A builder of reinforcement-cage welding lines needs a six-axis arc welding robot that travels on a floor track. Precast yards weld cages up to 11 m long, mostly by hand. One robot must reach every joint along one side of a cage lying on its stand, without the cage being moved.

The lines are built to order and put up by a small crew in existing halls. The concrete floors are uneven, and nothing very long gets through the doors. Rust dust, spatter and two-shift work are normal. The yards fit their own torches, so the tool flange follows the standard. They weld with 1.2 mm wire. Operators reset the robot from outside the guard, and go in only to teach it.

| Need | Target or limit |
|---|---|
| Volume | about 100 a year |
| Travel in automatic | at least 11 m |
| Torch reach from the track's centreline, 1 m above the floor | at least 2.2 m |
| Tool load | 8 kg, centred up to 80 mm in front of the flange |
| Tool flange | ISO 9409-1-40-4-M6 |
| Travel speed | at least 0.5 m/s |
| Half turn of the arm, fully stretched and loaded | at most 1.8 s |
| Repeatability at the torch | ±0.5 mm |
| Floor strip, with all that travels except the arm | 17.5 x 1.3 m |
| Floor unevenness | ±8 mm |
| Longest item delivered | 7 m |
| Installed mass | at most 3,600 kg |
| Supply | 380 V three-phase, 63 A |
| Welding current | 500 A |
| Safety | ISO 10218; teaching at 250 mm/s at most; from full speed, a dead drive must not let it hit the end |

**Design reasoning**

**1. What loads the machine**

The hardest case is the arm stretched out level with 8 kg on the flange. I ramp every joint to speed in 0.45 s. At 175°/s a half turn then takes 180/175 + 0.45 = 1.48 s. That ramp, and a drive stopping at its peak torque, size the joints, the bearings and the bed.

**2. What travels and what stays on the floor**

With the power source and controller on the floor, the wire, cooling water and every motor and encoder lead would have to follow 11 m of travel. I let them ride on a tube rack behind the arm. Only mains, work return, shielding gas and one safety cable then cross to the carriage.

About 720 kg travels as a result. The rack also overhangs the bed by 1.42 m at the far end, which the floor strip allows.

**3. A straight track from short pieces**

- **Sections.** The bed is 14.24 m long, in sections of 6,000, 6,000 and 2,240 mm. A long one weighs up to 6 x 165 = 990 kg; how a small crew lifts it has to be worked out.
- **Beams.** Each section has two S235 tubes, 200 x 80 x 8, with a 10 mm deck between them at the top. Two HEB 200 beams would add about 57 kg/m, or 810 kg, and take the total past the 3,600 kg allowed.
- **Stiffness.** Feet stand every 940 mm. The worst load on one beam is half the travelling weight plus the arm's tipping, with J2 at its peak torque and an estimated 690 N·m from spin and the shoulder's offset: 3.5 kN + (1,500 + 690) N·m / 0.54 m = 7.6 kN. With I = 19 x 10⁶ mm⁴ the beam sags 0.03 mm between feet.
- **Splices.** A level key sets the height. Two fitted bolts set the side position, and two more bolts have clearance so that they do not fight the fitted ones.
- **Levelling.** Hollow M30 x 1.5 jack screws lower the bed by 10 mm, which leaves the chain's bearers 2 mm off the floor. They raise it by 14 mm with the lock nut still on full thread.
- **Rails.** Size 30 rails lie 540 mm apart. Their joints are staggered and miss the splices.

**4. Driving 13 m**

A 40 mm ball screw 13 m long, fixed at both ends, whips at about 66 rpm. With a 40 mm lead that is 0.04 m/s, so the screw loses. I use a module 2 rack and a 30-tooth pinion. The 2 kW motor works through 10:1, giving 6.4 x 10 / 0.030 = 2,130 N before losses. At 0.6 m/s it turns at 1,910 rpm. Slots in the carriage plate let the gearbox plate shift sideways, which sets the backlash.

**5. Stopping without the drive**

A cam trips the overtravel switch 250 mm before each buffer, which cuts the torque and closes the brake. Reaction takes 0.15 s, or 90 mm. Then 2,100 N stops an effective 930 kg, motor rotor included, in 80 mm. That makes 170 mm.

The controller's own limits lie 270 mm inside the buffers, so 12.46 m of the 13 m is usable. The buffers are met only at teaching speed: ½ x 930 x 0.25² = 29 J.

**6. Arm proportions and joint torques**

J2 sits 180 mm out from J1. The links are 690 mm and 935 mm, with J4 140 mm above J3. The wrist centre reaches 180 + 690 + √(935² + 140²) = 1,815 mm. The torch tip is 662 mm further, at 2,477 mm.

The wire feeder rides on the elbow, so the torch hose stays short. On the rack it would spare J2 about 58 N·m, but the wire would be pushed through every arm movement.

The needs below rest on estimated link masses.

| Axis | Needed | Rated / peak | Drive |
|---|---|---|---|
| Track | 1,240 N to accelerate | 1,900 / 5,000 N | 2 kW, 10:1 |
| J1 | 620 N·m to accelerate | 490 / 1,200 N·m | 2 kW, 106:1 cycloidal |
| J2 | 570 to hold, 1,020 to lift | 600 / 1,500 | 2 kW, 121:1 cycloidal |
| J3 | 175 to hold, 475 to lift | 240 / 610 | 750 W, 126:1 cycloidal |
| J4 | 16 to hold | 39 / 98 | 200 W, 87.5:1 strain wave |
| J5 | 8 x 9.81 x 0.18 = 14.1, plus up to 1.8 for the wrist | 16 / 37 | 100 W, 100:1 strain wave |
| J6 | under 3 with the torch | 7 / 23 | 100 W, 50:1 strain wave |

J4's crossed roller bearing sees an estimated 330 N·m of tilt when J2 and J3 lift together, and 450 N·m when J3's drive stops at its peak torque. It is rated for 580.

The upper arm is held by screw friction. At J2, fifteen M8 at 13 kN or more hold 15 x 13 x 0.15 x 54 = 1,580 N·m against 1,500. At J3, nine hold 632 against 610. They need class 12.9 screws, hard washers and controlled tightening. Margins of 5% and 4% on assumed preload and friction don't prove the grip: friction must be measured, or dowels added.

**7. Materials and processes at 100 a year**

- **Base and turret: ductile iron, sand cast.** They are stiff, and their mass sits low. Cores form the turret's grease and gear rooms.
- **Upper arm, elbow, wrist housing and wrist body: aluminium A356, sand cast.** Mass counts here. The upper arm is hollow with 10 mm walls, and its core stands in the two windows that also admit the screws and cable. Die casting would need tools this volume does not justify.
- **Forearm: turned 6061-T6.** Flange, hub and tube are round, so they need no pattern.
- **Bed, pedestal and rack: sawn tube and laser-cut plate, welded.** Bed seats, cams and end faces are machined after stress relief, because welding moves them.
- **Cabinet, trays and chain channel: laser-cut, bent sheet.**

**8. Keeping live wire and moving cable out of trouble**

- The energy chain bends at 175 mm, 7.6 times its thickest cable (23 mm). It runs in a channel on the side away from the work.
- The arm harness rises through J1's 38 mm tube. An 80 mm stand-off holds its loop outside the base's stop lug.
- The wrist cable passes through J4's 20 mm tube.
- The welding sleeve has 2.7 m between its clip and the arm; J1's full range needs an estimated 2.4 m. The spare lies on a tray 50 mm above the chain's loop.
- The wire is at welding potential. Its spool holder and cover are plastic, and a laminate disc insulates the torch bracket.

**Bought in**

Motors, reducers, rails and blocks, rack and pinion, gearbox, energy chain, controller, power source, cooler, feeder, torch, collision mount, oil pump, safety relay and operator's station.

**Assembly**

1. Anchor the floor plates, set and level the sections, bolt the splices.
2. Fit rails, rack, guide blocks and buffers.
3. Fit the carriage with its drive, then the pedestal.
4. Load the equipment rack on the bench and lift it on.
5. Build the arm on the bench from the base outwards, then bolt it to the pedestal.
6. Fit feeder and torch, pull cables, fill grease, and zero each axis at its gauge holes.

**Service**

Deck windows reach the splice bolts. Grease ports serve the large reducers. A pump oils the guide blocks and the rack. Rails and rack lie open to rust dust and spatter: covers aren't in the model yet, and life at two shifts is still to be calculated.

**Check against the brief**

| Target | Verdict |
|---|---|
| Travel 11 m | met: 12.46 m |
| Reach 2.2 m | met: 2.47 m |
| 8 kg at 80 mm | not shown: J2 needs 570 of 600 N·m and J5 15.9 of 16, on estimated masses; to be tested |
| Tool flange | met: four M6 on a 40 mm circle, 50 mm spigot, 25 mm recess, 6 mm dowel hole |
| 0.5 m/s | met: 0.6 m/s |
| Half turn in 1.8 s | 1.48 s calculated; to be tested |
| ±0.5 mm | to be tested |
| Strip 17.5 x 1.3 m | met: 15.73 x 1.12 m |
| Floor ±8 mm | met: −10 / +14 mm |
| Longest item 7 m | met: 6.0 m |
| 3,600 kg | not shown yet: 165 x 14.24 + 560 + 160 = 3,070 kg, and about 3,250 kg with the energy chain's channel and the operator's station; that estimate leaves under a tenth, so the parts must be weighed |
| 380 V, 63 A | met: breakers of 40 and 16 A behind 63 A |
| 500 A | source and torch are rated for it; sustained duty to be tested. The 95 mm² cables carry about 430 A continuously: agree a duty cycle with the buyer or fit 120 mm² |
| Safety | stop in 170 of 250 mm calculated; J3 has safety-rated limits; reset is outside the guard; teach mode is meant to stay within 250 mm/s, but the means of limiting arm and track together must be settled; full ISO 10218 assessment to be tested |

**Weak spots still open**

- J2's static margin is about 5% before hoses are counted, and J5's is under 1%. Arm and hoses must be weighed before release; if they are too heavy, the feeder moves to the rack, which relieves only J2, and J5 gets a larger reducer.
- J3 to J6 have no hard stops. ISO 10218 asks for more than ordinary controller limits on J3, so the controller has safety-rated limits on J3's angle. J4 to J6 rely on ordinary ones.
- With the upper arm laid far back, the feeder meets the turret or the base before J3 reaches its −180° limit. The controller must block that corner.
- The overhanging rack needs guarded space beyond the bed's far end. Fence and walls must stay 0.5 m clear of its farthest point, so that it can't crush whoever is teaching; 15.73 + 0.5 = 16.23 m still fits the strip.

design.py (build123d, millimetres) builds the pieces and their assembly, and ends with product, the parts list, where each made piece names the folder of its shop programs. Its other words: bodies: what moves as one, the first standing still; joins: how the copies of a body hold; joints: a tree, each at 0 in the pose drawn; after: joints that move first; holds_by: the pair that keeps a setting, or hand, or load; lifts_off: kept on by its weight, or free to be pulled out; stops: copies that meet at the end of a range; couples: gears, screws, belts and cables; cables: drawn only; order: each copy with the way it comes from, and how far; show: about six seconds of the product at work; stands: false if it is held, hung or bolted down; mounted: what a wall, door or bench holds; yearly: how many are made in a year; spec: the ratings, loads, sizes and flows of such a product; drives: what moves each axis; tools: tool points with their payload; unit: two parts of one bought reducer or screw; tolerances: datums, sizes and fits that matter, by piece. Part 1 of 6:

FILE: design.py
"""Six-axis arc welding robot on a floor track. The track runs along y; the arm reaches toward +x."""

import functools
import math
from collections import defaultdict
from typing import NamedTuple

from build123d import *


# ---------------------------------------------------------------- faces, patterns and machined features
PITCH = {3: 0.5, 4: 0.7, 5: 0.8, 6: 1, 8: 1.25, 10: 1.5, 12: 1, 16: 2, 30: 1.5, 36: 1.5}  # M12, M30 and M36 are fine threads
CLEAR = {3: 3.4, 4: 4.5, 5: 5.5, 6: 6.6, 8: 9, 10: 11, 12: 13.5, 16: 18}  # ISO 273, medium
HEAD = {3: 5.5, 4: 7, 5: 8.5, 6: 10, 8: 13, 10: 16, 12: 18, 16: 24}  # ISO 4762
SINK = {3: 6.5, 4: 8, 5: 10, 6: 11, 8: 15, 10: 18}  # counterbores
LEAD_IN = 0.5  # chamfer at the mouth of every seat
SLIP = 0.04  # comes off a spigot or shaft that is pushed in by hand
NIP = 0.02  # interference of a bearing's ring
RUBBER_NIP = 0.3  # a side, of a grommet
GASKET_T, GASKET_FITTED = 1, 0.85  # flat rubber, free and screwed down
DRAFT = 1.5  # of the castings, in degrees
STOCK = 3  # cast on for machining
GAUGE = 3  # with an axis at zero, one pin goes through both of its gauge holes (J2, J3, J5), or a two-pin fork into them (J1, J4, J6)
BOTTOM = (Align.CENTER, Align.CENTER, Align.MIN)


def up(z, x=0, y=0):
    return Plane((x, y, z), (1, 0, 0), (0, 0, 1))


def down(z, x=0, y=0):
    return Plane((x, y, z), (1, 0, 0), (0, 0, -1))


def near(y, x=0, z=0):
    return Plane((x, y, z), (1, 0, 0), (0, -1, 0))


def far(y, x=0, z=0):
    return Plane((x, y, z), (1, 0, 0), (0, 1, 0))


def front(x, y=0, z=0):
    return Plane((x, y, z), (0, 1, 0), (1, 0, 0))


def rear(x, y=0, z=0):
    return Plane((x, y, z), (0, 1, 0), (-1, 0, 0))


def radial(radius, angle):
    return radius * math.cos(math.radians(angle)), radius * math.sin(math.radians(angle))


def ring(circle, count, start=0):
    return [radial(circle / 2, start + 360 * k / count) for k in range(count)]


def grid(along, across):
    return [(i * along / 2, j * across / 2) for i, j in ((-1, -1), (1, -1), (1, 1), (-1, 1))]


MIDDLE = [(0, 0)]


class Cut(NamedTuple):
    """Holes or pockets in a face whose normal points out of the metal."""

    name: str
    kind: str  # drill (through), notch (in an edge), tap (blind), tap through, sink (flat counterbore), ream (through), dowel (blind, reamed), mill, ring (round a boss), seat (a fit, with lead-in)
    face: Plane
    at: list
    size: float | tuple  # a diameter, or length, width and corner radius
    depth: float
    over: float = 0  # metal above the face that goes too
    cored: float = 0  # diameter that is open already, or of the boss


def cutter(cut):
    """The room that one hole or pocket takes, on the z axis."""
    if isinstance(cut.size, tuple):
        length, width, corner = cut.size
        shape = outline([(x, y, corner) for x, y in grid(length, width)], z=-cut.depth)
        return Solid.extrude(Face(shape), (0, 0, cut.depth + cut.over))
    r = cut.size / 2
    wall = [(r, cut.over), (r, -cut.depth)]
    if cut.kind == "seat":
        wall = [(r + LEAD_IN, 0), (r, -LEAD_IN), wall[1]]
    if cut.kind == "tap":
        pitch = PITCH[cut.size]
        wall += [(r - pitch / 2, -cut.depth), (r - pitch / 2, -cut.depth - 2.5 * pitch)]
    inner, point = cut.cored / 2 * (cut.kind == "ring"), 0.3 * cut.size * (cut.kind == "dowel")
    return spun([(inner, wall[0][1]), *wall, (inner, wall[-1][1] - point)])


def places(cut, lift=0):
    return [cut.face.location * Pos(x, y, lift) for x, y in cut.at]


def machine(*cuts):
    """Takes the holes and pockets out of the part that is being built."""
    for cut in cuts:
        tool = cutter(cut)
        add([tool.moved(place) for place in places(cut)], mode=Mode.SUBTRACT)


def threads(*cuts):
    """The tapped holes of a bought unit, for the parts list."""
    return [
        {"male": False, "d": cut.size, "pitch": PITCH[cut.size], "from": list(a.position), "to": list(b.position)}
        for cut in cuts
        for a, b in zip(places(cut), places(cut, -cut.depth))
    ]


# ---------------------------------------------------------------- plain shapes
def outline(corners, inset=0.0, z=0.0):
    """A closed wire through corners (x, y, radius), counter-clockwise, set in by inset."""
    points = [Vector(c[0], c[1], z) for c in corners]
    edges, ends = [], []
    for k, corner in enumerate(corners):
        a, b = (points[k] - points[k - 1]).normalized(), (points[(k + 1) % len(points)] - points[k]).normalized()
        turn = math.atan2(a.cross(b).Z, a.dot(b))
        inward = Vector(-a.Y - b.Y, a.X + b.X).normalized()
        tip = points[k] + inward * inset / math.cos(turn / 2)
        radius = corner[2] - math.copysign(1, turn) * inset if len(corner) > 2 and corner[2] else 0
        reach = radius * abs(math.tan(turn / 2))
        ends.append((tip - a * reach, tip + inward * math.copysign(radius, turn) * (1 / math.cos(turn / 2) - 1), tip + b * reach))
    for (start, middle, end), after in zip(ends, ends[1:] + ends[:1]):
        if (end - start).length > 1e-6:
            edges.append(Edge.make_three_point_arc(start, middle, end))
        if (after[0] - end).length > 1e-6:
            edges.append(Edge.make_line(end, after[0]))
    return Wire(edges)


def oblong(x0, x1, y0, y1, radius=0):
    return [(x0, y0, radius), (x1, y0, radius), (x1, y1, radius), (x0, y1, radius)]


def spun(profile, face=Plane.XY):
    """The profile (radius, height, corner radius) turned about the face's normal."""
    return Solid.revolve(Face(Plane.XZ * outline(profile)), 360, Axis.Z).moved(face.location)


def prism(corners, face, low, high):
    return Solid.extrude(Face(outline(corners, z=low)), (0, 0, high - low)).moved(face.location)


def rod(d, face, low, high):
    return Solid.make_cylinder(d / 2, high - low, face.offset(low))


def block(x0, x1, y0, y1, z0, z1, radius=0):
    return prism(oblong(x0, x1, y0, y1, radius), Plane.XY, z0, z1)


def drafted(corners, face, low, high, edge=0, draft=DRAFT):
    """A cast pad that leans in from the parting (the face) both ways, with its far edges rounded."""
    levels = sorted({low, 0, high})
    pad = Solid.make_loft([outline(corners, abs(z) * math.tan(math.radians(draft)), z) for z in levels], ruled=True)
    if edge:
        pad = pad.fillet(edge, [e for z in (low, high) if z for e in pad.edges().filter_by_position(Axis.Z, z - 0.01, z + 0.01)])
    return pad.moved(face.location)


def blended(body, *parts):
    """Joins each (part, radius) to the body with a fillet in the corner between them."""
    for part, radius in parts:
        whole = body.fuse(part)
        body = whole.fillet(radius, new_edges(body, part, combined=whole))
    return body


def lean(height):
    return abs(height) * math.tan(math.radians(DRAFT))


def gear_outline(module, teeth, backlash):
    """Involute spur teeth of 20 degrees, one centred on +x."""
    pitch = module * teeth / 2
    base, root, tip = pitch * math.cos(math.radians(20)), pitch - 1.25 * module, pitch + module
    involute = lambda r: math.tan(math.acos(base / r)) - math.acos(base / r)
    half = lambda r: math.degrees((math.pi * module / 2 - backlash) / (2 * pitch) + involute(pitch) - involute(r))
    start = max(base, root + 0.35 * module)
    flank = [(r, half(r)) for r in (start, (start + tip) / 2, tip)]
    foot = flank[0][1] + math.degrees(0.25 * module / root)
    edges = []
    for k in range(teeth):
        at = lambda r, angle: Vector(*radial(r, 360 * k / teeth + angle))
        edges += [
            Edge.make_line(at(root, -foot), at(start, -flank[0][1])),
            Edge.make_three_point_arc(*(at(r, -a) for r, a in flank)),
            Edge.make_line(at(tip, -flank[-1][1]), at(tip, flank[-1][1])),
            Edge.make_three_point_arc(*(at(r, a) for r, a in flank[::-1])),
            Edge.make_line(at(start, flank[0][1]), at(root, foot)),
            Edge.make_line(at(root, foot), at(root, 360 / teeth - foot)),
        ]
    return Face(Wire(edges))


SIDES = ("+x", "-x", "+y", "-y")


class Sheet(NamedTuple):
    """Bent sheet. The base lies on z = 0, and every inside radius is one thickness."""

    t: float
    base: tuple  # x0, x1, y0, y1 over the flanges
    wings: dict  # "+x": the corners (outward, height) of that flange's middle line
    cuts: tuple = ()
    notch: float = 1  # at a corner between two flanges


def wing_frames(sheet):
    """The flat of the base, and for each flange the plane of its section and its length."""
    back = lambda side: 2 * sheet.t * (side in sheet.wings)
    x0, x1, y0, y1 = (v + way * back(side) for v, way, side in zip(sheet.base, (1, -1, 1, -1), ("-x", "+x", "-y", "+y")))
    gap = lambda side: sheet.notch * (side in sheet.wings)
    edges = {
        "+x": ((x1, y1 - gap("+y")), (x1, y0 + gap("-y"))), "-x": ((x0, y0 + gap("-y")), (x0, y1 - gap("+y"))),
        "+y": ((x0 + gap("-x"), y1), (x1 - gap("+x"), y1)), "-y": ((x1 - gap("+x"), y0), (x0 + gap("-x"), y0)),
    }
    frames = {}
    for side in sheet.wings:
        a, b = (Vector(*p) for p in edges[side])
        frames[side] = Plane(a, Vector(0, 0, 1).cross(b - a), b - a), (b - a).length
    return (x0, x1, y0, y1), frames


def wing_line(sheet, side):
    return [Vector(0, sheet.t / 2), Vector(1.5 * sheet.t, sheet.t / 2), *(Vector(1.5 * sheet.t + u, v) for u, v in sheet.wings[side])]


def base_flat(sheet):
    (x0, x1, y0, y1), corners = wing_frames(sheet)[0], []
    for x, y, i, j, sides in ((x0, y0, 1, 1, ("-x", "-y")), (x1, y0, -1, 1, ("+x", "-y")), (x1, y1, -1, -1, ("+x", "+y")), (x0, y1, 1, -1, ("-x", "+y"))):
        n = sheet.notch
        corners += [(x, y + j * n), (x + i * n, y + j * n), (x + i * n, y)][:: i * j] if all(s in sheet.wings for s in sides) else [(x, y)]
    return corners


def folded(sheet):
    t = sheet.t
    with BuildPart() as part:
        extrude(Face(outline(base_flat(sheet))), t)
        for side, (plane, length) in wing_frames(sheet)[1].items():
            line = wing_line(sheet, side)
            ways = [(b - a).normalized() for a, b in zip(line, line[1:])]
            skins = []
            for hand in (-1, 1):
                skin = []
                for k, point in enumerate(line):
                    a, b = ways[max(k - 1, 0)], ways[min(k, len(ways) - 1)]
                    turn, way = round(a.cross(b).Z), a if a == b else a + b
                    skin.append((point.X - hand * way.Y * t / 2, point.Y + hand * way.X * t / 2, abs(turn) * t * (1.5 - turn * hand / 2)))
                skins.append(skin)
            add(prism(skins[0] + skins[1][::-1], plane, 0, length))
        machine(*sheet.cuts)
    return part.part


def plate(corners, t, cuts=()):
    """A flat piece, lying on z = 0."""
    with BuildPart() as part:
        extrude(Face(outline(corners)), t)
        machine(*cuts)
    return part.part


class Bar(NamedTuple):
    """A sawn length along z from 0: flat bar, or with a wall a rectangular tube. A mitre rises with x."""

    w: float
    h: float
    length: float
    wall: float = 0
    radius: float = 0
    mitres: tuple = (0, 0)
    cuts: tuple = ()


def sawn(bar):
    with BuildPart() as part:
        with BuildSketch(up(-bar.w)):
            add(Face(outline(oblong(-bar.w / 2, bar.w / 2, -bar.h / 2, bar.h / 2, bar.radius))))
            if bar.wall:
                RectangleRounded(bar.w - 2 * bar.wall, bar.h - 2 * bar.wall, bar.radius - bar.wall, mode=Mode.SUBTRACT)
        extrude(amount=bar.length + 2 * bar.w)
        for z, mitre, keep in zip((0, bar.length), bar.mitres, (Keep.TOP, Keep.BOTTOM)):
            split(bisect_by=Plane((0, 0, z), z_dir=(-math.tan(math.radians(mitre)), 0, 1)), keep=keep)
        machine(*bar.cuts)
    return part.part


# ---------------------------------------------------------------- standard parts
@functools.cache
def make_screw(d, length):
    """ISO 4762 socket cap screw."""
    r, head, point = d / 2, HEAD[d] / 2, min(0.12 * d, 0.6)
    with BuildPart() as screw:
        add(spun([(0, -length), (r - point, -length), (r, point - length), (r, 0), (head, 0), (head, 0.9 * d), (head - 0.1 * d, d), (0, d)]))
        with BuildSketch(up(d)):
            RegularPolygon(0.4 * d, 6, major_radius=False)
        extrude(amount=-0.55 * d, mode=Mode.SUBTRACT)
    return screw.part


@functools.cache
def make_set_screw(d, length):
    """ISO 4026, flat point."""
    r, point = d / 2, min(0.12 * d, 0.6)
    with BuildPart() as screw:
        add(spun([(0, -length), (r - point, -length), (r, point - length), (r, 0), (0, 0)]))
        with BuildSketch():
            RegularPolygon(d / 4, 6, major_radius=False)
        extrude(amount=-0.4 * length, mode=Mode.SUBTRACT)
    return screw.part


@functools.cache
def make_nut(d, flats, height):
    with BuildPart() as nut:
        with BuildSketch():
            RegularPolygon(flats / 2, 6, major_radius=False)
            Circle(d / 2, mode=Mode.SUBTRACT)
        extrude(amount=height)
        corner, edge = flats / math.sqrt(3) + 0.1, 0.1 * height
        add(spun([(0, 0), (flats / 2 - 0.1, 0), (corner, edge), (corner, height - edge), (flats / 2 - 0.1, height), (0, height)]), mode=Mode.INTERSECT)
    return nut.part


def make_locking_nut():
    """ISO 7040 M6, with its nylon insert."""
    with BuildPart() as nut:
        add(make_nut(6, 10, 5.2))
        add(spun([(3, 5.2), (4.7, 5.2), (4, 7), (3, 7)]))
    return nut.part


@functools.cache
def make_dowel(d, length):
    """ISO 2338 parallel pin, m6."""
    r, edge = d / 2, d / 10
    with BuildPart() as pin:
        add(spun([(0, 0), (r - edge, 0), (r, edge), (r, length - edge), (r - edge, length), (0, length)]))
    return pin.part


def screw_head(face):
    """A pan head on the skin of a bought unit."""
    return spun([(0, 0), (4.5, 0), (4.5, 2.5, 1.5), (0, 2.5)], face)


CLIP_W, CLIP_LINING, CLIP_EAR = 15, 2.5, 2  # band, band with its rubber, and the two ends together


def clip_axis(d):
    """Where the cable passes a clip's screw, along x."""
    return 0, -d / 2 - 12, d / 2 + CLIP_LINING


def make_clip(d):
    """DIN 3016 rubber-lined clip for an M6 screw, lying on z = 0."""
    axis = front(*clip_axis(d))
    with BuildPart() as clip:
        add(rod(d + 2 * CLIP_LINING, axis, -CLIP_W / 2, CLIP_W / 2))
        add(prism([(-CLIP_W / 2, axis.origin.Y), (CLIP_W / 2, axis.origin.Y), (CLIP_W / 2, 8, 7), (-CLIP_W / 2, 8, 7)], Plane.XY, 0, CLIP_EAR))
        add([rod(d, axis, -CLIP_W, CLIP_W), rod(CLEAR[6], Plane.XY, 0, CLIP_EAR)], mode=Mode.SUBTRACT)
    return clip.part


@functools.cache
def make_ring(bore, outside, width):
    """A bearing's ring or a washer."""
    with BuildPart() as part:
        with BuildSketch():
            Circle(outside / 2)
            Circle(bore / 2, mode=Mode.SUBTRACT)
        extrude(amount=width)
    return part.part


def make_race(size, outer):
    """One ring of a ball bearing."""
    bore, outside, width = size
    circle, ball = (bore + outside) / 2, (outside - bore) / 4
    with BuildPart() as race:
        add(make_ring(circle + RUN, outside, width) if outer else make_ring(bore, circle - RUN, width))
        with Locations((0, 0, width / 2)):
            Torus(circle / 2, ball / 2 + SLIP * outer, mode=Mode.SUBTRACT if outer else Mode.ADD)
    return race.part


@functools.cache
def make_lip_seal(bore, outside, width):
    """ISO 6194 rotary shaft seal, open toward -z."""
    r, rim = bore / 2, outside / 2
    with BuildPart() as seal:
        add(spun([(rim, 0), (rim, width), (r + 2, width), (r, 2), (r + 1, 1), (r + 2.5, 1), (r + 3.5, width - 2), (rim - 2, width - 2), (rim - 2, 0)]))
    return seal.part


CORD, GROOVE_W, GROOVE_DEPTH, GROOVE_BELOW = 2, 2.7, 1.5, 6  # the O-rings are squeezed by a quarter


def ring_groove(d, z):
    """The room for an O-ring round a spigot."""
    return spun(oblong(d / 2 - GROOVE_DEPTH, d / 2 + 1, z - GROOVE_W / 2, z + GROOVE_W / 2))


def make_spigot_o_ring(d, z):
    with BuildPart() as seal:
        with Locations((0, 0, z)):
            Torus(d / 2 - GROOVE_DEPTH + CORD / 2, CORD / 2)
    return seal.part


# ---------------------------------------------------------------- servo motors, each with its brake and absolute encoder inside
class Servo(NamedTuple):
    name: str
    frame: float
    length: float
    flange: float
    spigot: float
    lip: float
    circle: float
    screw: int
    shaft: float
    reach: float
    key: float  # width; 0: the shaft has a flat
    end_thread: int
    grams: int
    seal: tuple = ()  # the oil seal in its spigot, which then has an O-ring too


SERVO_130 = Servo("AC servo motor 130 mm with oil seal and spigot O-ring, 380 V, 2 kW, 6.4 N m, 3000 rpm rated and 5000 at most, 24 V brake, 17-bit absolute encoder", 130, 200, 12, 110, 6, 145, 8, 22, 55, 6, 6, 8500, (22, 35, 7))
SERVO_80 = Servo("AC servo motor 80 mm, 200 V, 750 W, 2.4 N m, 3000 rpm rated and 6000 at most, 24 V brake, 17-bit absolute encoder", 80, 150, 8, 70, 3, 90, 6, 19, 35, 6, 5, 3300)
SERVO_60 = Servo("AC servo motor 60 mm with oil seal and spigot O-ring, 200 V, 200 W, 0.64 N m, 3000 rpm rated and 6000 at most, 24 V brake, 17-bit absolute encoder", 60, 115, 7, 50, 3, 70, 5, 14, 30, 5, 0, 1300)
SERVO_40 = Servo("AC servo motor 40 mm with flying leads and keyed plugs, 200 V, 100 W, 0.32 N m, 3000 rpm rated and 6000 at most, 24 V brake, 17-bit absolute encoder", 40, 95, 8, 30, 2.5, 46, 4, 8, 25, 0, 3, 650)
KEY_PROUD, KEYWAY_PROUD, FLAT = 0.4, 0.47, 0.5  # of the key's width; depth of a shaft's flat
OUTLET_H, OUTLET_L, OUTLET_HALF = 4.5, 20, 8  # where the leads of the smallest motor leave it


def servo_holes(servo):
    """The smallest motor has tapped holes and is screwed from the shaft's side."""
    at = ring(servo.circle, 4, 45)
    if servo is SERVO_40:
        return Cut("flange", "tap through", up(0), at, servo.screw, servo.flange)
    return Cut("flange", "drill", down(-servo.flange), at, CLEAR[servo.screw], servo.flange)


def servo_end_thread(servo):
    return Cut("shaft end", "tap", up(servo.reach), MIDDLE, servo.end_thread, 9 if servo is SERVO_40 else 16)


def servo_plugs(servo):
    """Mouth of the power and of the encoder socket, and the way into each. The smallest motor's leads leave rearward, along its side."""
    if servo is SERVO_40:
        return [((servo.frame + OUTLET_H) / 2, side * OUTLET_HALF / 2, -OUTLET_L, 0, 0, 1) for side in (-1, 1)]
    return [(0.7 * servo.frame, 0, -share * servo.length, -1, 0, 0) for share in (0.5, 0.88)]


@functools.cache
def make_servo_case(servo):
    half, stack = servo.frame / 2, 0.76 * servo.length
    with BuildPart() as case:
        add(block(-half, half, -half, half, -servo.flange, 0, 0.1 * servo.frame))
        with BuildSketch(up(-servo.flange)):  # stator and brake, relieved for the screws
            RectangleRounded(servo.frame, servo.frame, 0.1 * servo.frame)
            with Locations(ring(servo.circle + servo.frame / 5, 4, 45)):
                Circle(HEAD[servo.screw] / 2 + servo.frame / 10 + 1, mode=Mode.SUBTRACT)
        extrude(amount=servo.flange - stack)
        cap = 0.36 * servo.frame
        add(spun([(0, -servo.length), (cap, -servo.length, cap / 8), (cap, -stack), (0, -stack)]))  # encoder
        add(rod(servo.spigot - SLIP, Plane.XY, 0, servo.lip))
        if servo is SERVO_40:
            add(block(half - 1, half + OUTLET_H, -OUTLET_HALF, OUTLET_HALF, -OUTLET_L, -servo.flange))
        else:
            add([rod(0.22 * servo.frame, front(0, 0, z), 0.3 * servo.frame, x) for x, _, z, *_ in servo_plugs(servo)])
        add(rod(servo.frame / 2 + 1, Plane.XY, -0.7 * servo.length - 0.3, 0.3 - 2 * servo.flange), mode=Mode.SUBTRACT)
        add(rod(servo.shaft + 0.06, Plane.XY, -0.8 * servo.length - 0.3, servo.lip), mode=Mode.SUBTRACT)
        if servo.seal:
            add(rod(servo.seal[1], Plane.XY, servo.lip - servo.seal[2], servo.lip), mode=Mode.SUBTRACT)
            add(ring_groove(servo.spigot, servo.lip / 2), mode=Mode.SUBTRACT)
        machine(servo_holes(servo))
    return case.part


@functools.cache
def make_servo_rotor(servo):
    r = (servo.shaft - SLIP / 2) / 2
    with BuildPart() as rotor:
        add(spun([(0, -0.8 * servo.length), (r, -0.8 * servo.length), (r, servo.reach - LEAD_IN), (r - LEAD_IN, servo.reach), (0, servo.reach)]))
        add(rod(servo.frame / 2, Plane.XY, -0.7 * servo.length, -2 * servo.flange))
        if servo.key:  # DIN 6885 key, sold fitted
            side = (servo.key - SLIP) / 2
            add(block(0, r + KEY_PROUD * servo.key, -side, side, 0.35 * servo.reach, servo.reach - 2))
        else:
            add(block(r - FLAT, r, -r, r, servo.lip + 3, servo.reach), mode=Mode.SUBTRACT)
        if servo.end_thread:
            machine(servo_end_thread(servo))
    return rotor.part


def keyed_bore(shaft, key, low, high):
    """Takes the bore for a shaft with its key or flat out of the part that is being built."""
    with BuildSketch() as bore:
        Circle(shaft / 2)
        if key:
            Rectangle(shaft / 2 + KEYWAY_PROUD * key, key, align=(Align.MIN, Align.CENTER))
        else:
            with Locations((shaft - FLAT + SLIP, 0)):
                Rectangle(shaft, shaft, mode=Mode.SUBTRACT)
    extrude(Pos(0, 0, low) * bore.sketch, high - low, mode=Mode.SUBTRACT)


# ---------------------------------------------------------------- reducers: the output's face is z = 0 and looks up
class Reducer(NamedTuple):
    name: str
    output: float  # diameter
    body: float
    flange: float
    flange_from: float  # measured down from the output's face
    flange_to: float
    length: float
    case_at: list
    case_screw: int
    output_at: list
    output_screw: int
    bore: float
    ratio: float  # with the case held
    grams: int
    face_ring: float = 0  # mean diameter of the O-ring in the output's face; such a unit has a second one round its case
    sunk: float = 0  # depth of the counterbores in its flange


def groups(circle, count, step):
    """Three groups of screws, between the crankshafts of a cycloidal reducer."""
    return [radial(circle / 2, 120 * k + step * (j - (count - 1) / 2)) for k in range(3) for j in range(count)]


REDUCER_1 = Reducer("cycloidal reducer 50C, hollow, with centre gear, 490 N m", 148, 182, 222, 22, 44, 68, ring(202, 8, 22.5), 10, groups(118, 3, 24), 10, 66, 32.54, 15500, 90)
REDUCER_2 = Reducer("cycloidal reducer 60N, 121 to 1, 600 N m", 140, 152, 183, 18, 40, 69, ring(168, 16, 11.25), 8, groups(108, 5, 18), 8, 24, 121, 9300, 76)
REDUCER_3 = Reducer("cycloidal reducer 25N, 126 to 1, 245 N m", 100, 113, 133, 16, 34, 61, ring(123, 16, 11.25), 5, groups(72, 3, 27), 8, 20, 126, 4100, 58)
REDUCER_4 = Reducer("strain wave reducer 32, hollow shaft, 50 to 1, 76 N m, crossed roller output that bears 580 N m of tilt", 97, 115, 147, 10, 26, 66, ring(132, 12, 15), 5, ring(80, 12), 5, 45, 50, 4400, 60, 5.5)
REDUCER_5 = Reducer("strain wave reducer 17, sealed, input shaft in two ball bearings, crossed roller output, 100 to 1, 16 N m", 46, 62, 79, 11, 21, 21, ring(71, 8, 22.5), 3, ring(27, 8), 3, 8, 100, 520)
REDUCER_6 = Reducer("strain wave reducer 14, high torque, with a rotary shaft seal on each side, crossed roller output, 50 to 1, 7 N m", 38, 52, 70, 16, 32, 35, ring(61, 8, 22.5), 3, ring(17, 6), 3, 14, 50, 520)
J6_DOWELS = Cut("J6 output dowels", "dowel", up(0), ring(31, 2, 90), 3, 5)
J6_PORT = Cut("J6 grease port", "tap through", up(0), MIDDLE, 8, 9)  # the wave generator's screw goes in through it
J6_SEAL = (REDUCER_6.bore, 24, 5)  # in the case's back wall, on the wave generator's hub
OUTPUT_PROUD = 5  # of the output, beyond the case
RUN = 0.3  # between the parts of a unit
ENGAGED = {3: 8, 5: 12, 8: 15, 10: 19}  # depth of the outputs' threads


def case_holes(unit):
    face = down(-unit.flange_to) if unit is REDUCER_5 else up(-unit.flange_from - unit.sunk)
    return Cut("case", "drill", face, unit.case_at, CLEAR[unit.case_screw], unit.flange_to - unit.flange_from - unit.sunk)


def output_holes(unit):
    return Cut("output", "tap through", up(0), unit.output_at, unit.output_screw, ENGAGED[unit.output_screw])


def carrier_depth(unit):
    return unit.length - 6


def make_reducer_case(unit):
    r, rim = (unit.body - SLIP) / 2, unit.flange / 2
    with BuildPart() as case:
        add(spun([(0, -unit.length), (r - LEAD_IN, -unit.length), (r, LEAD_IN - unit.length), (r, -OUTPUT_PROUD), (0, -OUTPUT_PROUD)]))
        add(spun([(0, -unit.flange_to), (rim, -unit.flange_to), (rim, -unit.flange_from, 1), (0, -unit.flange_from)]))
        add(rod(unit.output + RUN, Plane.XY, -carrier_depth(unit) - RUN, 0), mode=Mode.SUBTRACT)
        add(rod(unit.output + 4 + RUN, Plane.XY, -carrier_depth(unit) - RUN, RUN - OUTPUT_PROUD - 4), mode=Mode.SUBTRACT)
        add(rod(unit.bore + 0.06, Plane.XY, -unit.length, 0), mode=Mode.SUBTRACT)
        if unit.face_ring:
            add(ring_groove(unit.body, -unit.flange_to - GROOVE_BELOW), mode=Mode.SUBTRACT)
        if unit is REDUCER_6:
            add(rod(J6_SEAL[1], Plane.XY, -unit.length, J6_SEAL[2] - unit.length), mode=Mode.SUBTRACT)
        if unit.sunk:
            machine(case_holes(unit)._replace(size=SINK[unit.case_screw], depth=0, over=unit.sunk))
        machine(case_holes(unit))
    return case.part


def make_reducer_output(unit):
    r, deep, step = (unit.output - SLIP) / 2, -carrier_depth(unit), -OUTPUT_PROUD - 4
    with BuildPart() as output:
        add(spun([(0, deep), (r + 2, deep), (r + 2, step), (r, step), (r, -LEAD_IN), (r - LEAD_IN, 0), (0, 0)]))
        blind = unit in (REDUCER_5, REDUCER_6)
        add(rod(unit.bore + 0.06, Plane.XY, deep, -9 if blind else 0), mode=Mode.SUBTRACT)
        if unit.face_ring:
            add(spun(oblong((unit.face_ring - GROOVE_W) / 2, (unit.face_ring + GROOVE_W) / 2, -GROOVE_DEPTH, 0)), mode=Mode.SUBTRACT)
        machine(output_holes(unit), *[J6_DOWELS, J6_PORT] * (unit is REDUCER_6))
    return output.part


def make_case_o_ring(unit):
    return make_spigot_o_ring(unit.body, -unit.flange_to - GROOVE_BELOW)


def make_output_o_ring(unit):
    with BuildPart() as seal:
        with Locations((0, 0, CORD / 2 - GROOVE_DEPTH)):
            Torus(unit.face_ring / 2, CORD / 2)
    return seal.part


# ================================================================ the arm
SHOULDER_OUT, SHOULDER_UP = 180, 410  # J2 from J1 and from the base's face
UPPER_ARM, ELBOW_UP, FOREARM, TO_FLANGE = 690, 140, 935, 100
ARM_SIDE = -98  # both faces on which the upper arm is screwed
J1_POSE, J2_POSE, J3_POSE, J5_POSE = 4, -76, 71.5, 113
PILOT = 4  # depth of the recesses that centre the big outputs

# ---------------------------------------------------------------- base
FOOT, FOOT_T, FOOT_HOLES = 340, 24, 300
BASE_R, BASE_H, BASE_WALL = 153, 214, 10
DECK_UNDER, DECK_TOP = 162, 186
BOX_BACK, BOX_W, BOX_H, BOX_MOUTH = 205, 160, 150, (122, 108)  # the connector box faces the controller
BOX_MIDDLE = 76
STOP_IN, STOP_OUT, STOP_LOW = 158, 195, 182  # J1's stop lugs
J1_TUBE, J1_TUBE_BORE, J1_TUBE_FLANGE, J1_TUBE_CIRCLE = 45, 38, 72, 60

BASE_BOLTS = Cut("feet", "drill", up(FOOT_T - 2), grid(FOOT_HOLES, FOOT_HOLES), 18, FOOT_T - 2)
BASE_CARRIER = Cut("J1 output", "drill", down(DECK_UNDER), REDUCER_1.output_at, CLEAR[10], DECK_TOP - DECK_UNDER)
BASE_TUBE_SCREWS = Cut("cable tube", "tap", down(DECK_UNDER), ring(J1_TUBE_CIRCLE, 4, 45), 5, 12)
J1_INLET = Cut("J1 grease inlet", "tap through", down(DECK_UNDER), ring(J1_TUBE_CIRCLE, 1, -90), 6, DECK_TOP - DECK_UNDER)  # under the reducer, reached through the connector box
FOOT_DOWELS = Cut("dowels", "dowel", down(0), [(150, 115), (-150, -115)], 10, 12)  # under the base and under the pedestal
BASE_GAUGE = Cut("J1 gauge hole", "dowel", far(BASE_R - 5, 0, 200), MIDDLE, GAUGE, 6, 1)
BOX_SCREWS = Cut("connector plate", "tap", far(BOX_BACK, 0, BOX_MIDDLE), grid(136, 126), 5, 12)
BASE_CUTS = [
    Cut("mounting face", "mill", down(0), MIDDLE, (430, 450, 12), 0, STOCK),
    Cut("under the deck", "mill", down(DECK_UNDER), MIDDLE, 144, 0, STOCK, 36),
    Cut("cable tube seat", "seat", down(DECK_UNDER), MIDDLE, J1_TUBE, DECK_TOP - DECK_UNDER + PILOT + STOCK, 0, 36),
    BASE_TUBE_SCREWS,
    FOOT_DOWELS,
    Cut("rim", "mill", up(BASE_H), MIDDLE, 2 * BASE_R + 2, 0, STOCK, 260),
    Cut("deck", "mill", up(DECK_TOP + PILOT), MIDDLE, 176, 0, STOCK, 36),
    Cut("J1 output seat", "seat", up(DECK_TOP + PILOT), MIDDLE, REDUCER_1.output, PILOT, 0, 36),
    BASE_CARRIER._replace(face=up(DECK_TOP)),
    Cut("bolt seats", "sink", BASE_BOLTS.face, BASE_BOLTS.at, 32, 0, 2),
    BASE_BOLTS,
    Cut("connector face", "mill", BOX_SCREWS.face, MIDDLE, (BOX_W + 24, BOX_H + 24, 12), 0, 7),
    BOX_SCREWS,
]


@functools.cache
def base_casting():
    """The outside as cast, and the rooms that cores leave."""
    floor, top, half = up(-STOCK), BASE_H + STOCK, FOOT / 2
    outside = blended(
        spun([(0, -STOCK), (BASE_R + lean(STOCK), -STOCK), (BASE_R - lean(top), top), (0, top)]),
        (drafted(oblong(-BOX_W / 2, BOX_W / 2, 60, BOX_BACK + 6, 5), floor, 0, BOX_H + STOCK), 5),
        (drafted(oblong(-40, 40, -BASE_R - 7, -125, 9), floor, 0, 163, 2), 5),
        (drafted(oblong(-STOP_OUT - 5, -130, -20, 20, 9), floor, 0, BASE_H - 6, 2), 5),
        (drafted(oblong(-half, half, -half, half, 20), floor, 0, FOOT_T + STOCK, 2), 3),
    )
    low, high = BASE_R - BASE_WALL, BASE_R - BASE_WALL - lean(top)
    room = spun([
        (0, -STOCK), (low, -STOCK), (high, DECK_UNDER + 4, 12), (84, DECK_UNDER + 4, 4), (74, DECK_UNDER - STOCK), (18, DECK_UNDER - STOCK),
        (18, DECK_TOP + PILOT + STOCK), (82, DECK_TOP + PILOT + STOCK), (85, DECK_TOP - 4, 4), (high - 2, DECK_TOP - 4, 8), (high, top), (0, top),
    ])
    wide, tall = BOX_MOUTH
    mouth = prism(oblong(-wide / 2, wide / 2, -tall / 2, tall / 2, 16), far(0, 0, BOX_MIDDLE), 80, BOX_BACK + 7)
    return outside, [room.fuse(mouth)]


def cast(casting, cuts):
    outside, rooms = casting
    with BuildPart() as part:
        add(outside)
        add(rooms, mode=Mode.SUBTRACT)
        machine(*cuts)
    return part.part


def make_base():
    return cast(base_casting(), [*BASE_CUTS, BASE_GAUGE, J1_INLET])


def turned(piece, cuts=()):
    """A lathe piece from its outer and inner profile (radius, z), both with z rising."""
    outer, inner = piece
    with BuildPart() as part:
        with BuildSketch(Plane.XZ):
            Polygon(*outer, *(inner[::-1] or [(0, outer[-1][1]), (0, outer[0][1])]), align=None)
        revolve(axis=Axis.Z)
        machine(*cuts)
    return part.part


def bore_through(d, low, high, edge=LEAD_IN):
    return [(d / 2 + edge, low), (d / 2, low + edge), (d / 2, high - edge), (d / 2 + edge, high)]


J1_TUBE_L, J1_TUBE_LIP = 164, 6
J1_TUBE_PROFILE = (
    [(J1_TUBE_FLANGE / 2, -J1_TUBE_LIP), (J1_TUBE_FLANGE / 2, 0), ((J1_TUBE - SLIP) / 2, 0), ((J1_TUBE - SLIP) / 2, J1_TUBE_L - 2), (J1_TUBE / 2 - 1, J1_TUBE_L)],
    bore_through(J1_TUBE_BORE, -J1_TUBE_LIP, J1_TUBE_L, 1),
)
J1_TUBE_HOLES = Cut("flange", "drill", down(-J1_TUBE_LIP), BASE_TUBE_SCREWS.at, CLEAR[5], J1_TUBE_LIP)
J1_TUBE_PORT = J1_TUBE_HOLES._replace(name="grease inlet", at=J1_INLET.at, size=CLEAR[J1_INLET.size])


def make_j1_tube():
    return turned(J1_TUBE_PROFILE, [J1_TUBE_HOLES, J1_TUBE_PORT])


TUBE_GASKET_BORE = J1_TUBE + 0.6
TUBE_GASKET_HOLES = [(cut.name, at.position.X, at.position.Y, cut.size) for cut in (J1_TUBE_HOLES, J1_TUBE_PORT) for at in places(cut)]


def make_tube_gasket():
    """Keeps J1's grease out of the base."""
    with BuildPart() as gasket:
        with BuildSketch():
            Circle(J1_TUBE_FLANGE / 2)
            Circle(TUBE_GASKET_BORE / 2, mode=Mode.SUBTRACT)
            for _, x, y, d in TUBE_GASKET_HOLES:
                with Locations((x, y)):
                    Circle(d / 2, mode=Mode.SUBTRACT)
        extrude(amount=GASKET_T)
    return gasket.part


# ---------------------------------------------------------------- turret
TURRET_R, TURRET_UNDER, TURRET_TOP = 155, 216, 319
J1_SEAT = DECK_TOP + REDUCER_1.flange_to
GEAR_ROOM = (256, 300)  # floor and ceiling
J1_MODULE, J1_GEAR_TEETH, J1_PINION_TEETH, J1_GEAR_LOW, J1_GEAR_W = 2, 78, 24, 260, 16
J1_MOTOR_X, J1_MOTOR_Z = -J1_MODULE * (J1_GEAR_TEETH + J1_PINION_TEETH) / 2, 314
SHOULDER_R, J2_SEAT, J2_MOTOR_Y = 102, ARM_SIDE + REDUCER_2.flange_to, 45
J1_SEAL, J2_SEAL, J3_SEAL = (J1_TUBE, 62, 8), (35, 52, 7), (30, 47, 7)
J1_SEAL_TOP = TURRET_TOP - 3
J1_BEARING, J1_BEARING_Z = (55, 72, 9), 292  # ball bearing 6811, which carries the centre gear's upper end
BUMPER_D, BUMPER_L, BUMPER_STUD, BUMPER_Y, BUMPER_SLOPE = 25, 15, 12, -115, 60  # the upper arm meets it 6 degrees past J2's forward limit
BUMPER_SEAT = Plane((208, BUMPER_Y, 280), (0, 1, 0), (radial(1, BUMPER_SLOPE)[0], 0, radial(1, BUMPER_SLOPE)[1]))
J2_STOP, J2_STOP_OUT = [(88, 236, 8), (176, 240, 14), (222, 254, 8), (232, 273, 8), (187, 299, 8), (135, 288, 14), (88, 288, 8)], 132  # its nose runs through to the parting
DRUM_PANEL, DRUM_PANEL_DEPTH = oblong(-15, 76, 248, 289, 8), 2.5
ZERO_2, ZERO_3 = (95, 157), (69, -63)  # the gauge holes in the upper arm's lugs: radius, and angle from the arm
NECK = [(30, 290, 8), (128, 228, 20), (160, 236, 30), (250, 339, 20), (170, 450, 20), (86, 440, 20), (74, 335, 30), (30, 312, 8)]  # from drum to shoulder
RELIEF = [(-170, 297), (-100, 300, 10), (-84, 330), (-170, 330)]  # the upper arm lies here when it is laid right back

J1_MOTOR_SCREWS = Cut("J1 motor", "tap", up(J1_MOTOR_Z, J1_MOTOR_X), servo_holes(SERVO_130).at, 8, 20)
J2_MOTOR_SCREWS = Cut("J2 motor", "tap", far(J2_MOTOR_Y, SHOULDER_OUT, SHOULDER_UP), servo_holes(SERVO_130).at, 8, 16)
J2_FACE = near(J2_SEAT, SHOULDER_OUT, SHOULDER_UP)
J1_GREASE = Cut("J1 grease ports", "tap through", up(TURRET_TOP, 6), [(0, -68), (0, 68)], 10, TURRET_TOP - GEAR_ROOM[1])
J2_OUTLET = Cut("J2 grease outlet", "tap through", up(SHOULDER_UP + SHOULDER_R, SHOULDER_OUT), MIDDLE, 10, 17)
BUMPER_FACE = Cut("bumper seat", "mill", BUMPER_SEAT, MIDDLE, (36, 60, 0), 0, 8)
BUMPER_THREAD = Cut("bumper", "tap", BUMPER_SEAT, MIDDLE, 8, BUMPER_STUD + 2)
TURRET_GAUGE = Cut("J1 gauge hole", "dowel", far(TURRET_R, 0, 225), MIDDLE, GAUGE, 6, 1)
HARNESS_D, STANDOFF_L, STANDOFF_STUD, CLIP_TILT = 24, 80, 10, -22  # a clip on a stand-off holds the harness outside the base's stop lug
STANDOFF_SCREW = Cut("harness stand-off", "tap", near(-147, -30, 246), MIDDLE, 6, STANDOFF_STUD + 2)
STANDOFF_THREAD = Cut("clip", "tap", up(STANDOFF_L), MIDDLE, 6, 14)
TURRET_CUTS = [
    Cut("skirt", "mill", down(TURRET_UNDER), MIDDLE, 2 * TURRET_R + 2, 0, 8, 216),
    Cut("J1 case seat", "mill", down(J1_SEAT), MIDDLE, REDUCER_1.flange + 6, 0, J1_SEAT - TURRET_UNDER, 170),
    Cut("J1 case bore", "seat", down(J1_SEAT), MIDDLE, REDUCER_1.body, GEAR_ROOM[0] - J1_SEAT + 2, 0, 170),
    Cut("J1 case", "tap", down(J1_SEAT), REDUCER_1.case_at, 10, 16),
    Cut("bearing boss", "mill", down(J1_BEARING_Z), MIDDLE, 98, 0, STOCK, 60),
    Cut("J1 bearing seat", "seat", down(J1_BEARING_Z), MIDDLE, J1_BEARING[1], J1_BEARING[2] + 0.5),
    Cut("J1 motor face", "mill", J1_MOTOR_SCREWS.face, MIDDLE, (134, 134, 12), 0, 6),
    Cut("J1 motor seat", "seat", J1_MOTOR_SCREWS.face, MIDDLE, SERVO_130.spigot, SERVO_130.lip + 0.5),
    Cut("pinion hole", "mill", J1_MOTOR_SCREWS.face.offset(-SERVO_130.lip - 0.5), MIDDLE, 58, 12),
    J1_MOTOR_SCREWS,
    Cut("seal face", "mill", up(J1_SEAL_TOP), MIDDLE, 74, 0, 4),
    Cut("J1 seal seat", "seat", up(J1_SEAL_TOP), MIDDLE, J1_SEAL[1], J1_SEAL[2]),
    Cut("cable tube hole", "mill", up(J1_SEAL_TOP - J1_SEAL[2]), MIDDLE, 50, 12),
    J1_GREASE,
    Cut("J2 case face", "mill", J2_FACE, MIDDLE, 2 * SHOULDER_R + 2, 0, STOCK, 140),
    Cut("J2 case bore", "seat", J2_FACE, MIDDLE, REDUCER_2.body, 34, 0, 140),
    Cut("J2 case", "tap", J2_FACE, REDUCER_2.case_at, 8, 16),
    Cut("J2 gauge hole", "dowel", J2_FACE, [radial(ZERO_2[0], ZERO_2[1] + 90)], GAUGE, 6),
    Cut("stand-off seat", "sink", STANDOFF_SCREW.face, MIDDLE, SINK[8], 0, 6),
    STANDOFF_SCREW,
    Cut("J2 motor face", "mill", J2_MOTOR_SCREWS.face, MIDDLE, 2 * SHOULDER_R + 2, 0, STOCK + 4, 36),
    Cut("J2 motor seat", "seat", J2_MOTOR_SCREWS.face, MIDDLE, SERVO_130.spigot, SERVO_130.lip + 0.5, 0, 36),
    Cut("J2 seal seat", "seat", J2_MOTOR_SCREWS.face.offset(-SERVO_130.lip - 0.5), MIDDLE, J2_SEAL[1], J2_SEAL[2], 0, 36),
    Cut("input shaft hole", "mill", J2_MOTOR_SCREWS.face.offset(-SERVO_130.lip - 0.5 - J2_SEAL[2]), MIDDLE, 42, 9, 0, 36),
    J2_MOTOR_SCREWS,
]
SIDE = near(0)  # the parting of turret, elbow and wrist; its own x and y are the link's x and z


def lying(profile, axis, start, end):
    """A cast round that lies along x on the parting; its ends lean in like a roof."""
    return (spun(profile, axis) & drafted(oblong(start, end, -300, 300), SIDE, -100, 100)).solid()


def barrel(radius, face, low, high):
    """A cast barrel that leans in from the parting both ways."""
    return spun([(0, low), (radius - lean(low), low), (radius, 0), (radius - lean(high), high), (0, high)], face)


@functools.cache
def turret_casting():
    drum = spun([(0, 200), (TURRET_R, 200), (TURRET_R, 232, 20), (TURRET_R - 3, 240, 20), (TURRET_R - 3, 300, 20), (TURRET_R - 14, 325), (0, 325)])
    slopes = drafted(oblong(-200, 200, TURRET_UNDER - 7, TURRET_TOP), SIDE, -170, 170)
    shoulder, neck = near(0, SHOULDER_OUT, SHOULDER_UP), drafted(NECK, SIDE, -42, 52, 5)
    lug = drafted([(STOP_IN, STOP_LOW, 6), (STOP_OUT, STOP_LOW, 6), (STOP_OUT + 4, 285, 6), (STOP_IN, 285, 6)], SIDE, -20, 20, 3)
    relief = prism(RELIEF, front(0), -200, 200)
    panel = drafted(DRUM_PANEL, near(-170), -70, 0).cut(rod(2 * (TURRET_R - 3 - DRUM_PANEL_DEPTH), Plane.XY, 200, 325))
    outside = blended((drum & slopes).solid(), (neck, 8)).cut(panel).fuse(
        blended(neck, (barrel(SHOULDER_R, shoulder, -J2_MOTOR_Y - STOCK, -J2_SEAT + STOCK), 8), (lug, 5)),
        drafted([(-174, 284, 12), (-120, 250, 12), (-120, TURRET_TOP - 1, 6), (-174, TURRET_TOP - 1, 6)], SIDE, -72, 72, 3),  # under the J1 motor
        drafted(J2_STOP, SIDE, -10, J2_STOP_OUT, 3),
        drafted(oblong(194, 236, 480, 519, 5), SIDE, -8, 50, 3),  # boss on the shoulder
    )
    (floor, ceiling), boss = GEAR_ROOM, J1_BEARING_Z - STOCK
    gears = spun([(0, 205), (108, 205), (108, J1_SEAT - STOCK, 4), (86, J1_SEAT - STOCK), (85, floor), (138, floor, 10), (136, ceiling, 10), (47, ceiling, 3), (46, boss), (33, boss), (32, ceiling), (0, ceiling)])
    mouth, back = -J2_SEAT + STOCK, -J2_MOTOR_Y
    grease = spun([(0, back - STOCK), (18, back - STOCK), (18, back + 22), (60, back + 22, 5), (66, back + 30, 5), (86, back + 32, 8), (87, 26, 8), (71, 26), (71, mouth), (0, mouth)], shoulder)
    under = Pos(0, 10, -11) * relief
    room = gears.cut(under).solid()
    return outside.cut(relief).solid(), [room.fillet(3, new_edges(gears, under, combined=room)), grease]


def make_turret():
    return cast(turret_casting(), [*TURRET_CUTS, J2_OUTLET, BUMPER_FACE, BUMPER_THREAD, TURRET_GAUGE])


def make_standoff():
    with BuildPart() as standoff:
        with BuildSketch():
            RegularPolygon(5, 6, major_radius=False)
        extrude(amount=STANDOFF_L)
        add(rod(6, Plane.XY, -STANDOFF_STUD, 0))
        machine(STANDOFF_THREAD)
    return standoff.part


def make_bumper():
    with BuildPart() as bumper:
        add(spun([(0, -BUMPER_STUD), (4, -BUMPER_STUD), (4, 0), (BUMPER_D / 2, 0), (BUMPER_D / 2, BUMPER_L, 3), (0, BUMPER_L)]))
    return bumper.part


@functools.cache
def make_centre_gear():
    """Sold with the J1 reducer; in the reducer's coordinates."""
    top, shoulder = DECK_TOP - J1_GEAR_LOW, DECK_TOP - J1_BEARING_Z
    r, end = (J1_BEARING[0] + NIP / 2) / 2, shoulder - J1_BEARING[2]  # k5
    with BuildPart() as gear:
        extrude(Pos(0, 0, top - J1_GEAR_W) * gear_outline(J1_MODULE, J1_GEAR_TEETH, 0.1), J1_GEAR_W)
        add(rod(REDUCER_1.bore, Plane.XY, top, -24))
        add(spun([(0, end), (r - LEAD_IN, end), (r, end + LEAD_IN), (r, shoulder), (r + 2, shoulder), (r + 2, top), (0, top)]))
        add(rod(J1_TUBE + 4, Plane.XY, end, 0), mode=Mode.SUBTRACT)
    return gear.part


class Pinion(NamedTuple):
    module: float
    teeth: int
    width: float  # the teeth begin at z = 0
    hub: float
    length: float
    bore: float
    key: float
    screw: int
    backlash: float


J1_PINION = Pinion(J1_MODULE, J1_PINION_TEETH, 20, 40, 44, SERVO_130.shaft, SERVO_130.key, 6, 0.1)


def pinion_screw(pinion):
    """The set screw that bears on the shaft, beside the key."""
    return Cut("set screw", "tap through", far(pinion.hub / 2, 0, (pinion.width + pinion.length) / 2 + 1), MIDDLE, pinion.screw, (pinion.hub - pinion.bore) / 2 + 1)


@functools.cache
def make_pinion(pinion):
    with BuildPart() as part:
        extrude(gear_outline(pinion.module, pinion.teeth, pinion.backlash), pinion.width)
        add(rod(pinion.hub, Plane.XY, pinion.width, pinion.length))
        keyed_bore(pinion.bore, pinion.key, 0, pinion.length)
        add(spun([(0, 0), *bore_through(pinion.bore, 0, pinion.length), (0, pinion.length)]), mode=Mode.SUBTRACT)
        machine(pinion_screw(pinion))
    return part.part


INPUT_END = 10  # an input shaft's end, below the output's face


def make_input_shaft(unit, servo, sleeve, motor_y):
    """The input gear of a cycloidal reducer, in its coordinates; its teeth are inside the unit."""
    flange = ARM_SIDE - motor_y
    with BuildPart() as shaft:
        add(rod(unit.bore, Plane.XY, -unit.length - 2, -INPUT_END))
        add(spun([(0, flange + servo.lip + 1), (sleeve / 2 - 1, flange + servo.lip + 1), (sleeve / 2, flange + servo.lip + 2), (sleeve / 2, -unit.length - 2), (0, -unit.length - 2)]))
        keyed_bore(servo.shaft, servo.key, flange, flange + servo.reach)
        add(rod(CLEAR[servo.end_thread], Plane.XY, flange, 0), mode=Mode.SUBTRACT)
    return shaft.part

# ---------------------------------------------------------------- upper arm: x along it, y toward its back, z away from the turret
HUB_R, KNUCKLE_R = 84, 66
ARM_FRONT = [(85, -57), (180, -28), (320, -10), (434, -9), (508, -18), (590, -40)]  # the arm is bowed back
ARM_BACK = [(55, 95), (170, 106), (270, 104), (375, 99), (490, 91), (600, 78)]
ARM_PARTING, ARM_UNDER, ARM_TOP, ARM_TAPER, ARM_WALL, ARM_FLOOR = 30, 2, 92, 0.033, 10, 22
HUB_WINDOW, KNUCKLE_WINDOW = (70, (112, 34), 32), (50, (UPPER_ARM - 72, 34), 20)  # radius at the axis; place and radius of the cable's end
J2_OUTPUT = Cut("J2 output", "drill", up(ARM_FLOOR), REDUCER_2.output_at, CLEAR[8], ARM_FLOOR)
J3_OUTPUT = Cut("J3 output", "drill", up(ARM_FLOOR, UPPER_ARM), REDUCER_3.output_at, CLEAR[8], ARM_FLOOR)
ARM_WELL, ARM_WELL_DEPTH, ARM_BOSS = 52, 6, 46  # round the grease ports
ARM_GREASE = Cut("grease ports", "tap through", up(ARM_FLOOR + STOCK), [(0, 0), (UPPER_ARM, 0)], 10, ARM_FLOOR + STOCK - ARM_WELL_DEPTH)
LUG_UNDER, LUG_TOP, LUG_OUT = 8, 36, 20
ARM_GAUGES = Cut("gauge holes", "ream", up(LUG_TOP), [radial(*ZERO_2), (UPPER_ARM + radial(*ZERO_3)[0], radial(*ZERO_3)[1])], GAUGE, LUG_TOP - LUG_UNDER)
REST_T, REST_H, REST_TIE = 2, 25, (110, 24)  # the bracket in the hub's window, and where the harness is tied to it
REST_SCREWS = Cut("harness bracket", "tap", up(ARM_FLOOR + STOCK), [(68, 12), (68, 30)], 4, 8)
REST_HOLES = Cut("upper arm", "drill", up(REST_T), REST_SCREWS.at, CLEAR[4], REST_T)
REST_SLOTS = Cut("cable tie", "drill", up(REST_H, *REST_TIE), [(0, -12), (0, 12)], 5, REST_T)
HARNESS_BRACKET = Sheet(REST_T, (62, 80, 5, 43), {"+x": [(0, REST_H - REST_T / 2), (40, REST_H - REST_T / 2)]}, (REST_HOLES, REST_SLOTS))
ARM_CUTS = [
    Cut("J2 collar", "mill", down(-PILOT), MIDDLE, 160, 0, STOCK, ARM_WELL),
    Cut("J2 output seat", "seat", down(-PILOT), MIDDLE, REDUCER_2.output, PILOT, 0, ARM_WELL),
    Cut("J3 collar", "mill", down(-PILOT, UPPER_ARM), MIDDLE, 120, 0, STOCK, ARM_WELL),
    Cut("J3 output seat", "seat", down(-PILOT, UPPER_ARM), MIDDLE, REDUCER_3.output, PILOT, 0, ARM_WELL),
    Cut("J2 screw face", "ring", J2_OUTPUT.face, MIDDLE, 126, 0, STOCK, ARM_BOSS),
    Cut("J3 screw face", "ring", J3_OUTPUT.face, MIDDLE, 89, 0, STOCK, ARM_BOSS),
    J2_OUTPUT, J3_OUTPUT, ARM_GREASE, ARM_GAUGES, REST_SCREWS,
]


def arm_section(inset, crown, z, slope):
    """The arm's outline, set in by inset at the hubs and by crown more between them, on a plane that falls toward the elbow."""
    points = [radial(HUB_R, a) for a in range(108, 289, 15)] + ARM_FRONT
    points += [(UPPER_ARM + x, y) for x, y in (radial(KNUCKLE_R, a) for a in range(-100, 81, 15))] + ARM_BACK[::-1]
    line = Edge.make_spline([(x, y) for x, y in points], periodic=True)
    spots = []
    for k in range(72):
        share = k / 72 - 0.03 * math.sin(4 * math.pi * (k / 72 - 0.075))  # closer together round the hubs
        p, way = line @ (share % 1), line % (share % 1)
        depth = inset + crown * math.sin(math.pi * min(max(p.X / UPPER_ARM, 0), 1)) ** 2
        spots.append((p.X - way.Y * depth, p.Y + way.X * depth, z - slope * (p.X - way.Y * depth)))
    return Wire([Edge.make_spline(spots, periodic=True, parameters=list(range(73)))])


def arm_body(wall):
    halves = []
    for height, slope, crown in ((ARM_TOP - wall - ARM_PARTING, ARM_TAPER, 15), (ARM_UNDER + wall - ARM_PARTING, 0, 5)):
        shares = [k / 9 for k in range(10)]
        rise = [t + 0.8 * t**3 * (1 - t) for t in shares]
        halves.append(Solid.make_loft([arm_section(wall + 1.3 * lean(height) * h + 3 * t**6, crown * t**4, ARM_PARTING + height * h, slope * h) for t, h in zip(shares, rise)]))
    return halves[0].fuse(halves[1], glue=True)


def teardrop(x, window, grow, z):
    radius, tail, end = window
    with BuildSketch(mode=Mode.PRIVATE) as shape:
        span = math.dist((x, 0), tail)
        way, opening = math.degrees(math.atan2(tail[1], tail[0] - x)), math.degrees(math.acos((radius - end) / span))
        big = [Vector(x, 0) + Vector(*radial(radius + grow, way + a)) for a in (opening, 180, -opening)]
        small = [Vector(*tail) + Vector(*radial(end + grow, way + a)) for a in (-opening, 0, opening)]
        with BuildLine():
            ThreePointArc(*big)
            Line(big[2], small[0])
            ThreePointArc(*small)
            Line(small[2], big[0])
        make_face()
    return Pos(0, 0, z) * shape.face().outer_wire()


@functools.cache
def upper_arm_casting():
    collars = [spun([(0, -PILOT - STOCK), (d / 2 + 7, -PILOT - STOCK), (d / 2 + 7.5, 10), (0, 10)], up(0, x)) for x, d in ((0, REDUCER_2.output), (UPPER_ARM, REDUCER_3.output))]
    lugs = [
        drafted([(*radial(r, a + t), 4) for r, t in ((hub - 10, -12), (hub + LUG_OUT, -6), (hub + LUG_OUT, 6), (hub - 10, 12))], up(ARM_PARTING, x), LUG_UNDER - ARM_PARTING, LUG_TOP - ARM_PARTING, 2)
        for x, hub, a in ((0, HUB_R, ZERO_2[1]), (UPPER_ARM, KNUCKLE_R, ZERO_3[1]))
    ]
    floors = [rod(2 * r - 6, up(0, x), 0, ARM_FLOOR + STOCK) for x, r in ((0, HUB_R), (UPPER_ARM, KNUCKLE_R))]
    windows = [Solid.make_loft([teardrop(x, w, 0, ARM_TOP + 4), teardrop(x, w, -1, 45)], ruled=True) for x, w in ((0, HUB_WINDOW), (UPPER_ARM, KNUCKLE_WINDOW))]
    wells = [spun([(0, -PILOT - STOCK), (ARM_WELL / 2, -PILOT - STOCK), (ARM_WELL / 2 - 1, ARM_WELL_DEPTH, 3), (0, ARM_WELL_DEPTH)], up(0, x)) for x in (0, UPPER_ARM)]
    return arm_body(0).fuse(*collars, *lugs).cut(*wells), [arm_body(ARM_WALL).cut(*floors).fuse(*windows)]


def make_upper_arm():
    return cast(upper_arm_casting(), ARM_CUTS)


def make_harness_bracket():
    return folded(HARNESS_BRACKET)


# ---------------------------------------------------------------- elbow: origin on J3, x along the forearm
ELBOW_R, J3_SEAT, J3_MOTOR_Y = 75, ARM_SIDE + REDUCER_3.flange_to, 36
BARREL_R, J4_MOTOR_X, J4_SEAT = 72, 141, 225
J4_OUT = J4_SEAT + REDUCER_4.flange_to
J4_MODULE, J4_GEAR_TEETH, J4_PINION_TEETH = 1, 56, 32
J4_MOTOR_Y = -J4_MODULE * (J4_GEAR_TEETH + J4_PINION_TEETH) / 2
LEDGE, PAD_TOP, WEB_HALF, WEB_SKIN = 84, 217, 42, 6  # the ledge under the J4 motor; the feeder's pad
WEB = [(-48, 52, 10), (40, -60, 10), (196, 76, 14), (196, 120, 6), (150, 120, 6), (150, LEDGE + 4, 6), (10, LEDGE + 4, 20)]
WEB_POCKET = [(88, 0, 8), (146, 52, 8), (132, 74, 8), (52, 74, 6), (78, 42, 30)]
J4_TUBE, J4_TUBE_SEAT, J4_TUBE_BORE, BARREL_WALL = 26, 24, 20, 12
J4_CORED, J4_ROOM_END = 106, 180  # the reducer's bore as cast, and where it opens into the gear room

J3_FACE, J4_FACE = near(J3_SEAT), front(J4_SEAT, 0, ELBOW_UP)
J3_MOTOR_SCREWS = Cut("J3 motor", "tap", far(J3_MOTOR_Y), servo_holes(SERVO_80).at, 6, 14)
J4_MOTOR_SCREWS = Cut("J4 motor", "tap", rear(J4_MOTOR_X, J4_MOTOR_Y, ELBOW_UP), servo_holes(SERVO_60).at, 5, 11)
PAD_SCREWS = Cut("feeder bracket", "tap", up(PAD_TOP, 173), grid(30, 56), 6, 11)
STAY_SCREWS = Cut("feeder stay", "tap through", up(LEDGE, 84, 20), [(-14, 0), (14, 0)], 6, 12)
WEB_HOLES = Cut("fixture holes", "drill", near(-WEB_SKIN - 1), [(97, 30), (122, 56), (90, 58)], 8.5, 2 * WEB_SKIN + 2)
J3_OUTLET = Cut("J3 grease outlet", "tap through", rear(-ELBOW_R), MIDDLE, 8, 12)
J4_GREASE = [  # inlet above the pinion, outlet low on the other side
    Cut("J4 grease port", "tap through", Plane((167, BARREL_R * y, ELBOW_UP + BARREL_R * z), (1, 0, 0), (0, y, z)), MIDDLE, 8, 9) for y, z in (radial(1, 130), radial(1, -35))
]
ELBOW_GAUGE = Cut("J4 gauge hole", "dowel", far(BARREL_R, J4_SEAT - 10, ELBOW_UP), MIDDLE, GAUGE, 6, 1)
PINION_PAD, SHIELD_T = 80, 2  # the shield keeps the harness off the J4 motor
SHIELD_SCREWS = Cut("motor shield", "tap", near(-PINION_PAD), [(149, 148), (165, 148)], 4, 7)
ELBOW_JIG = [J3_OUTLET, *J4_GREASE, ELBOW_GAUGE, SHIELD_SCREWS]
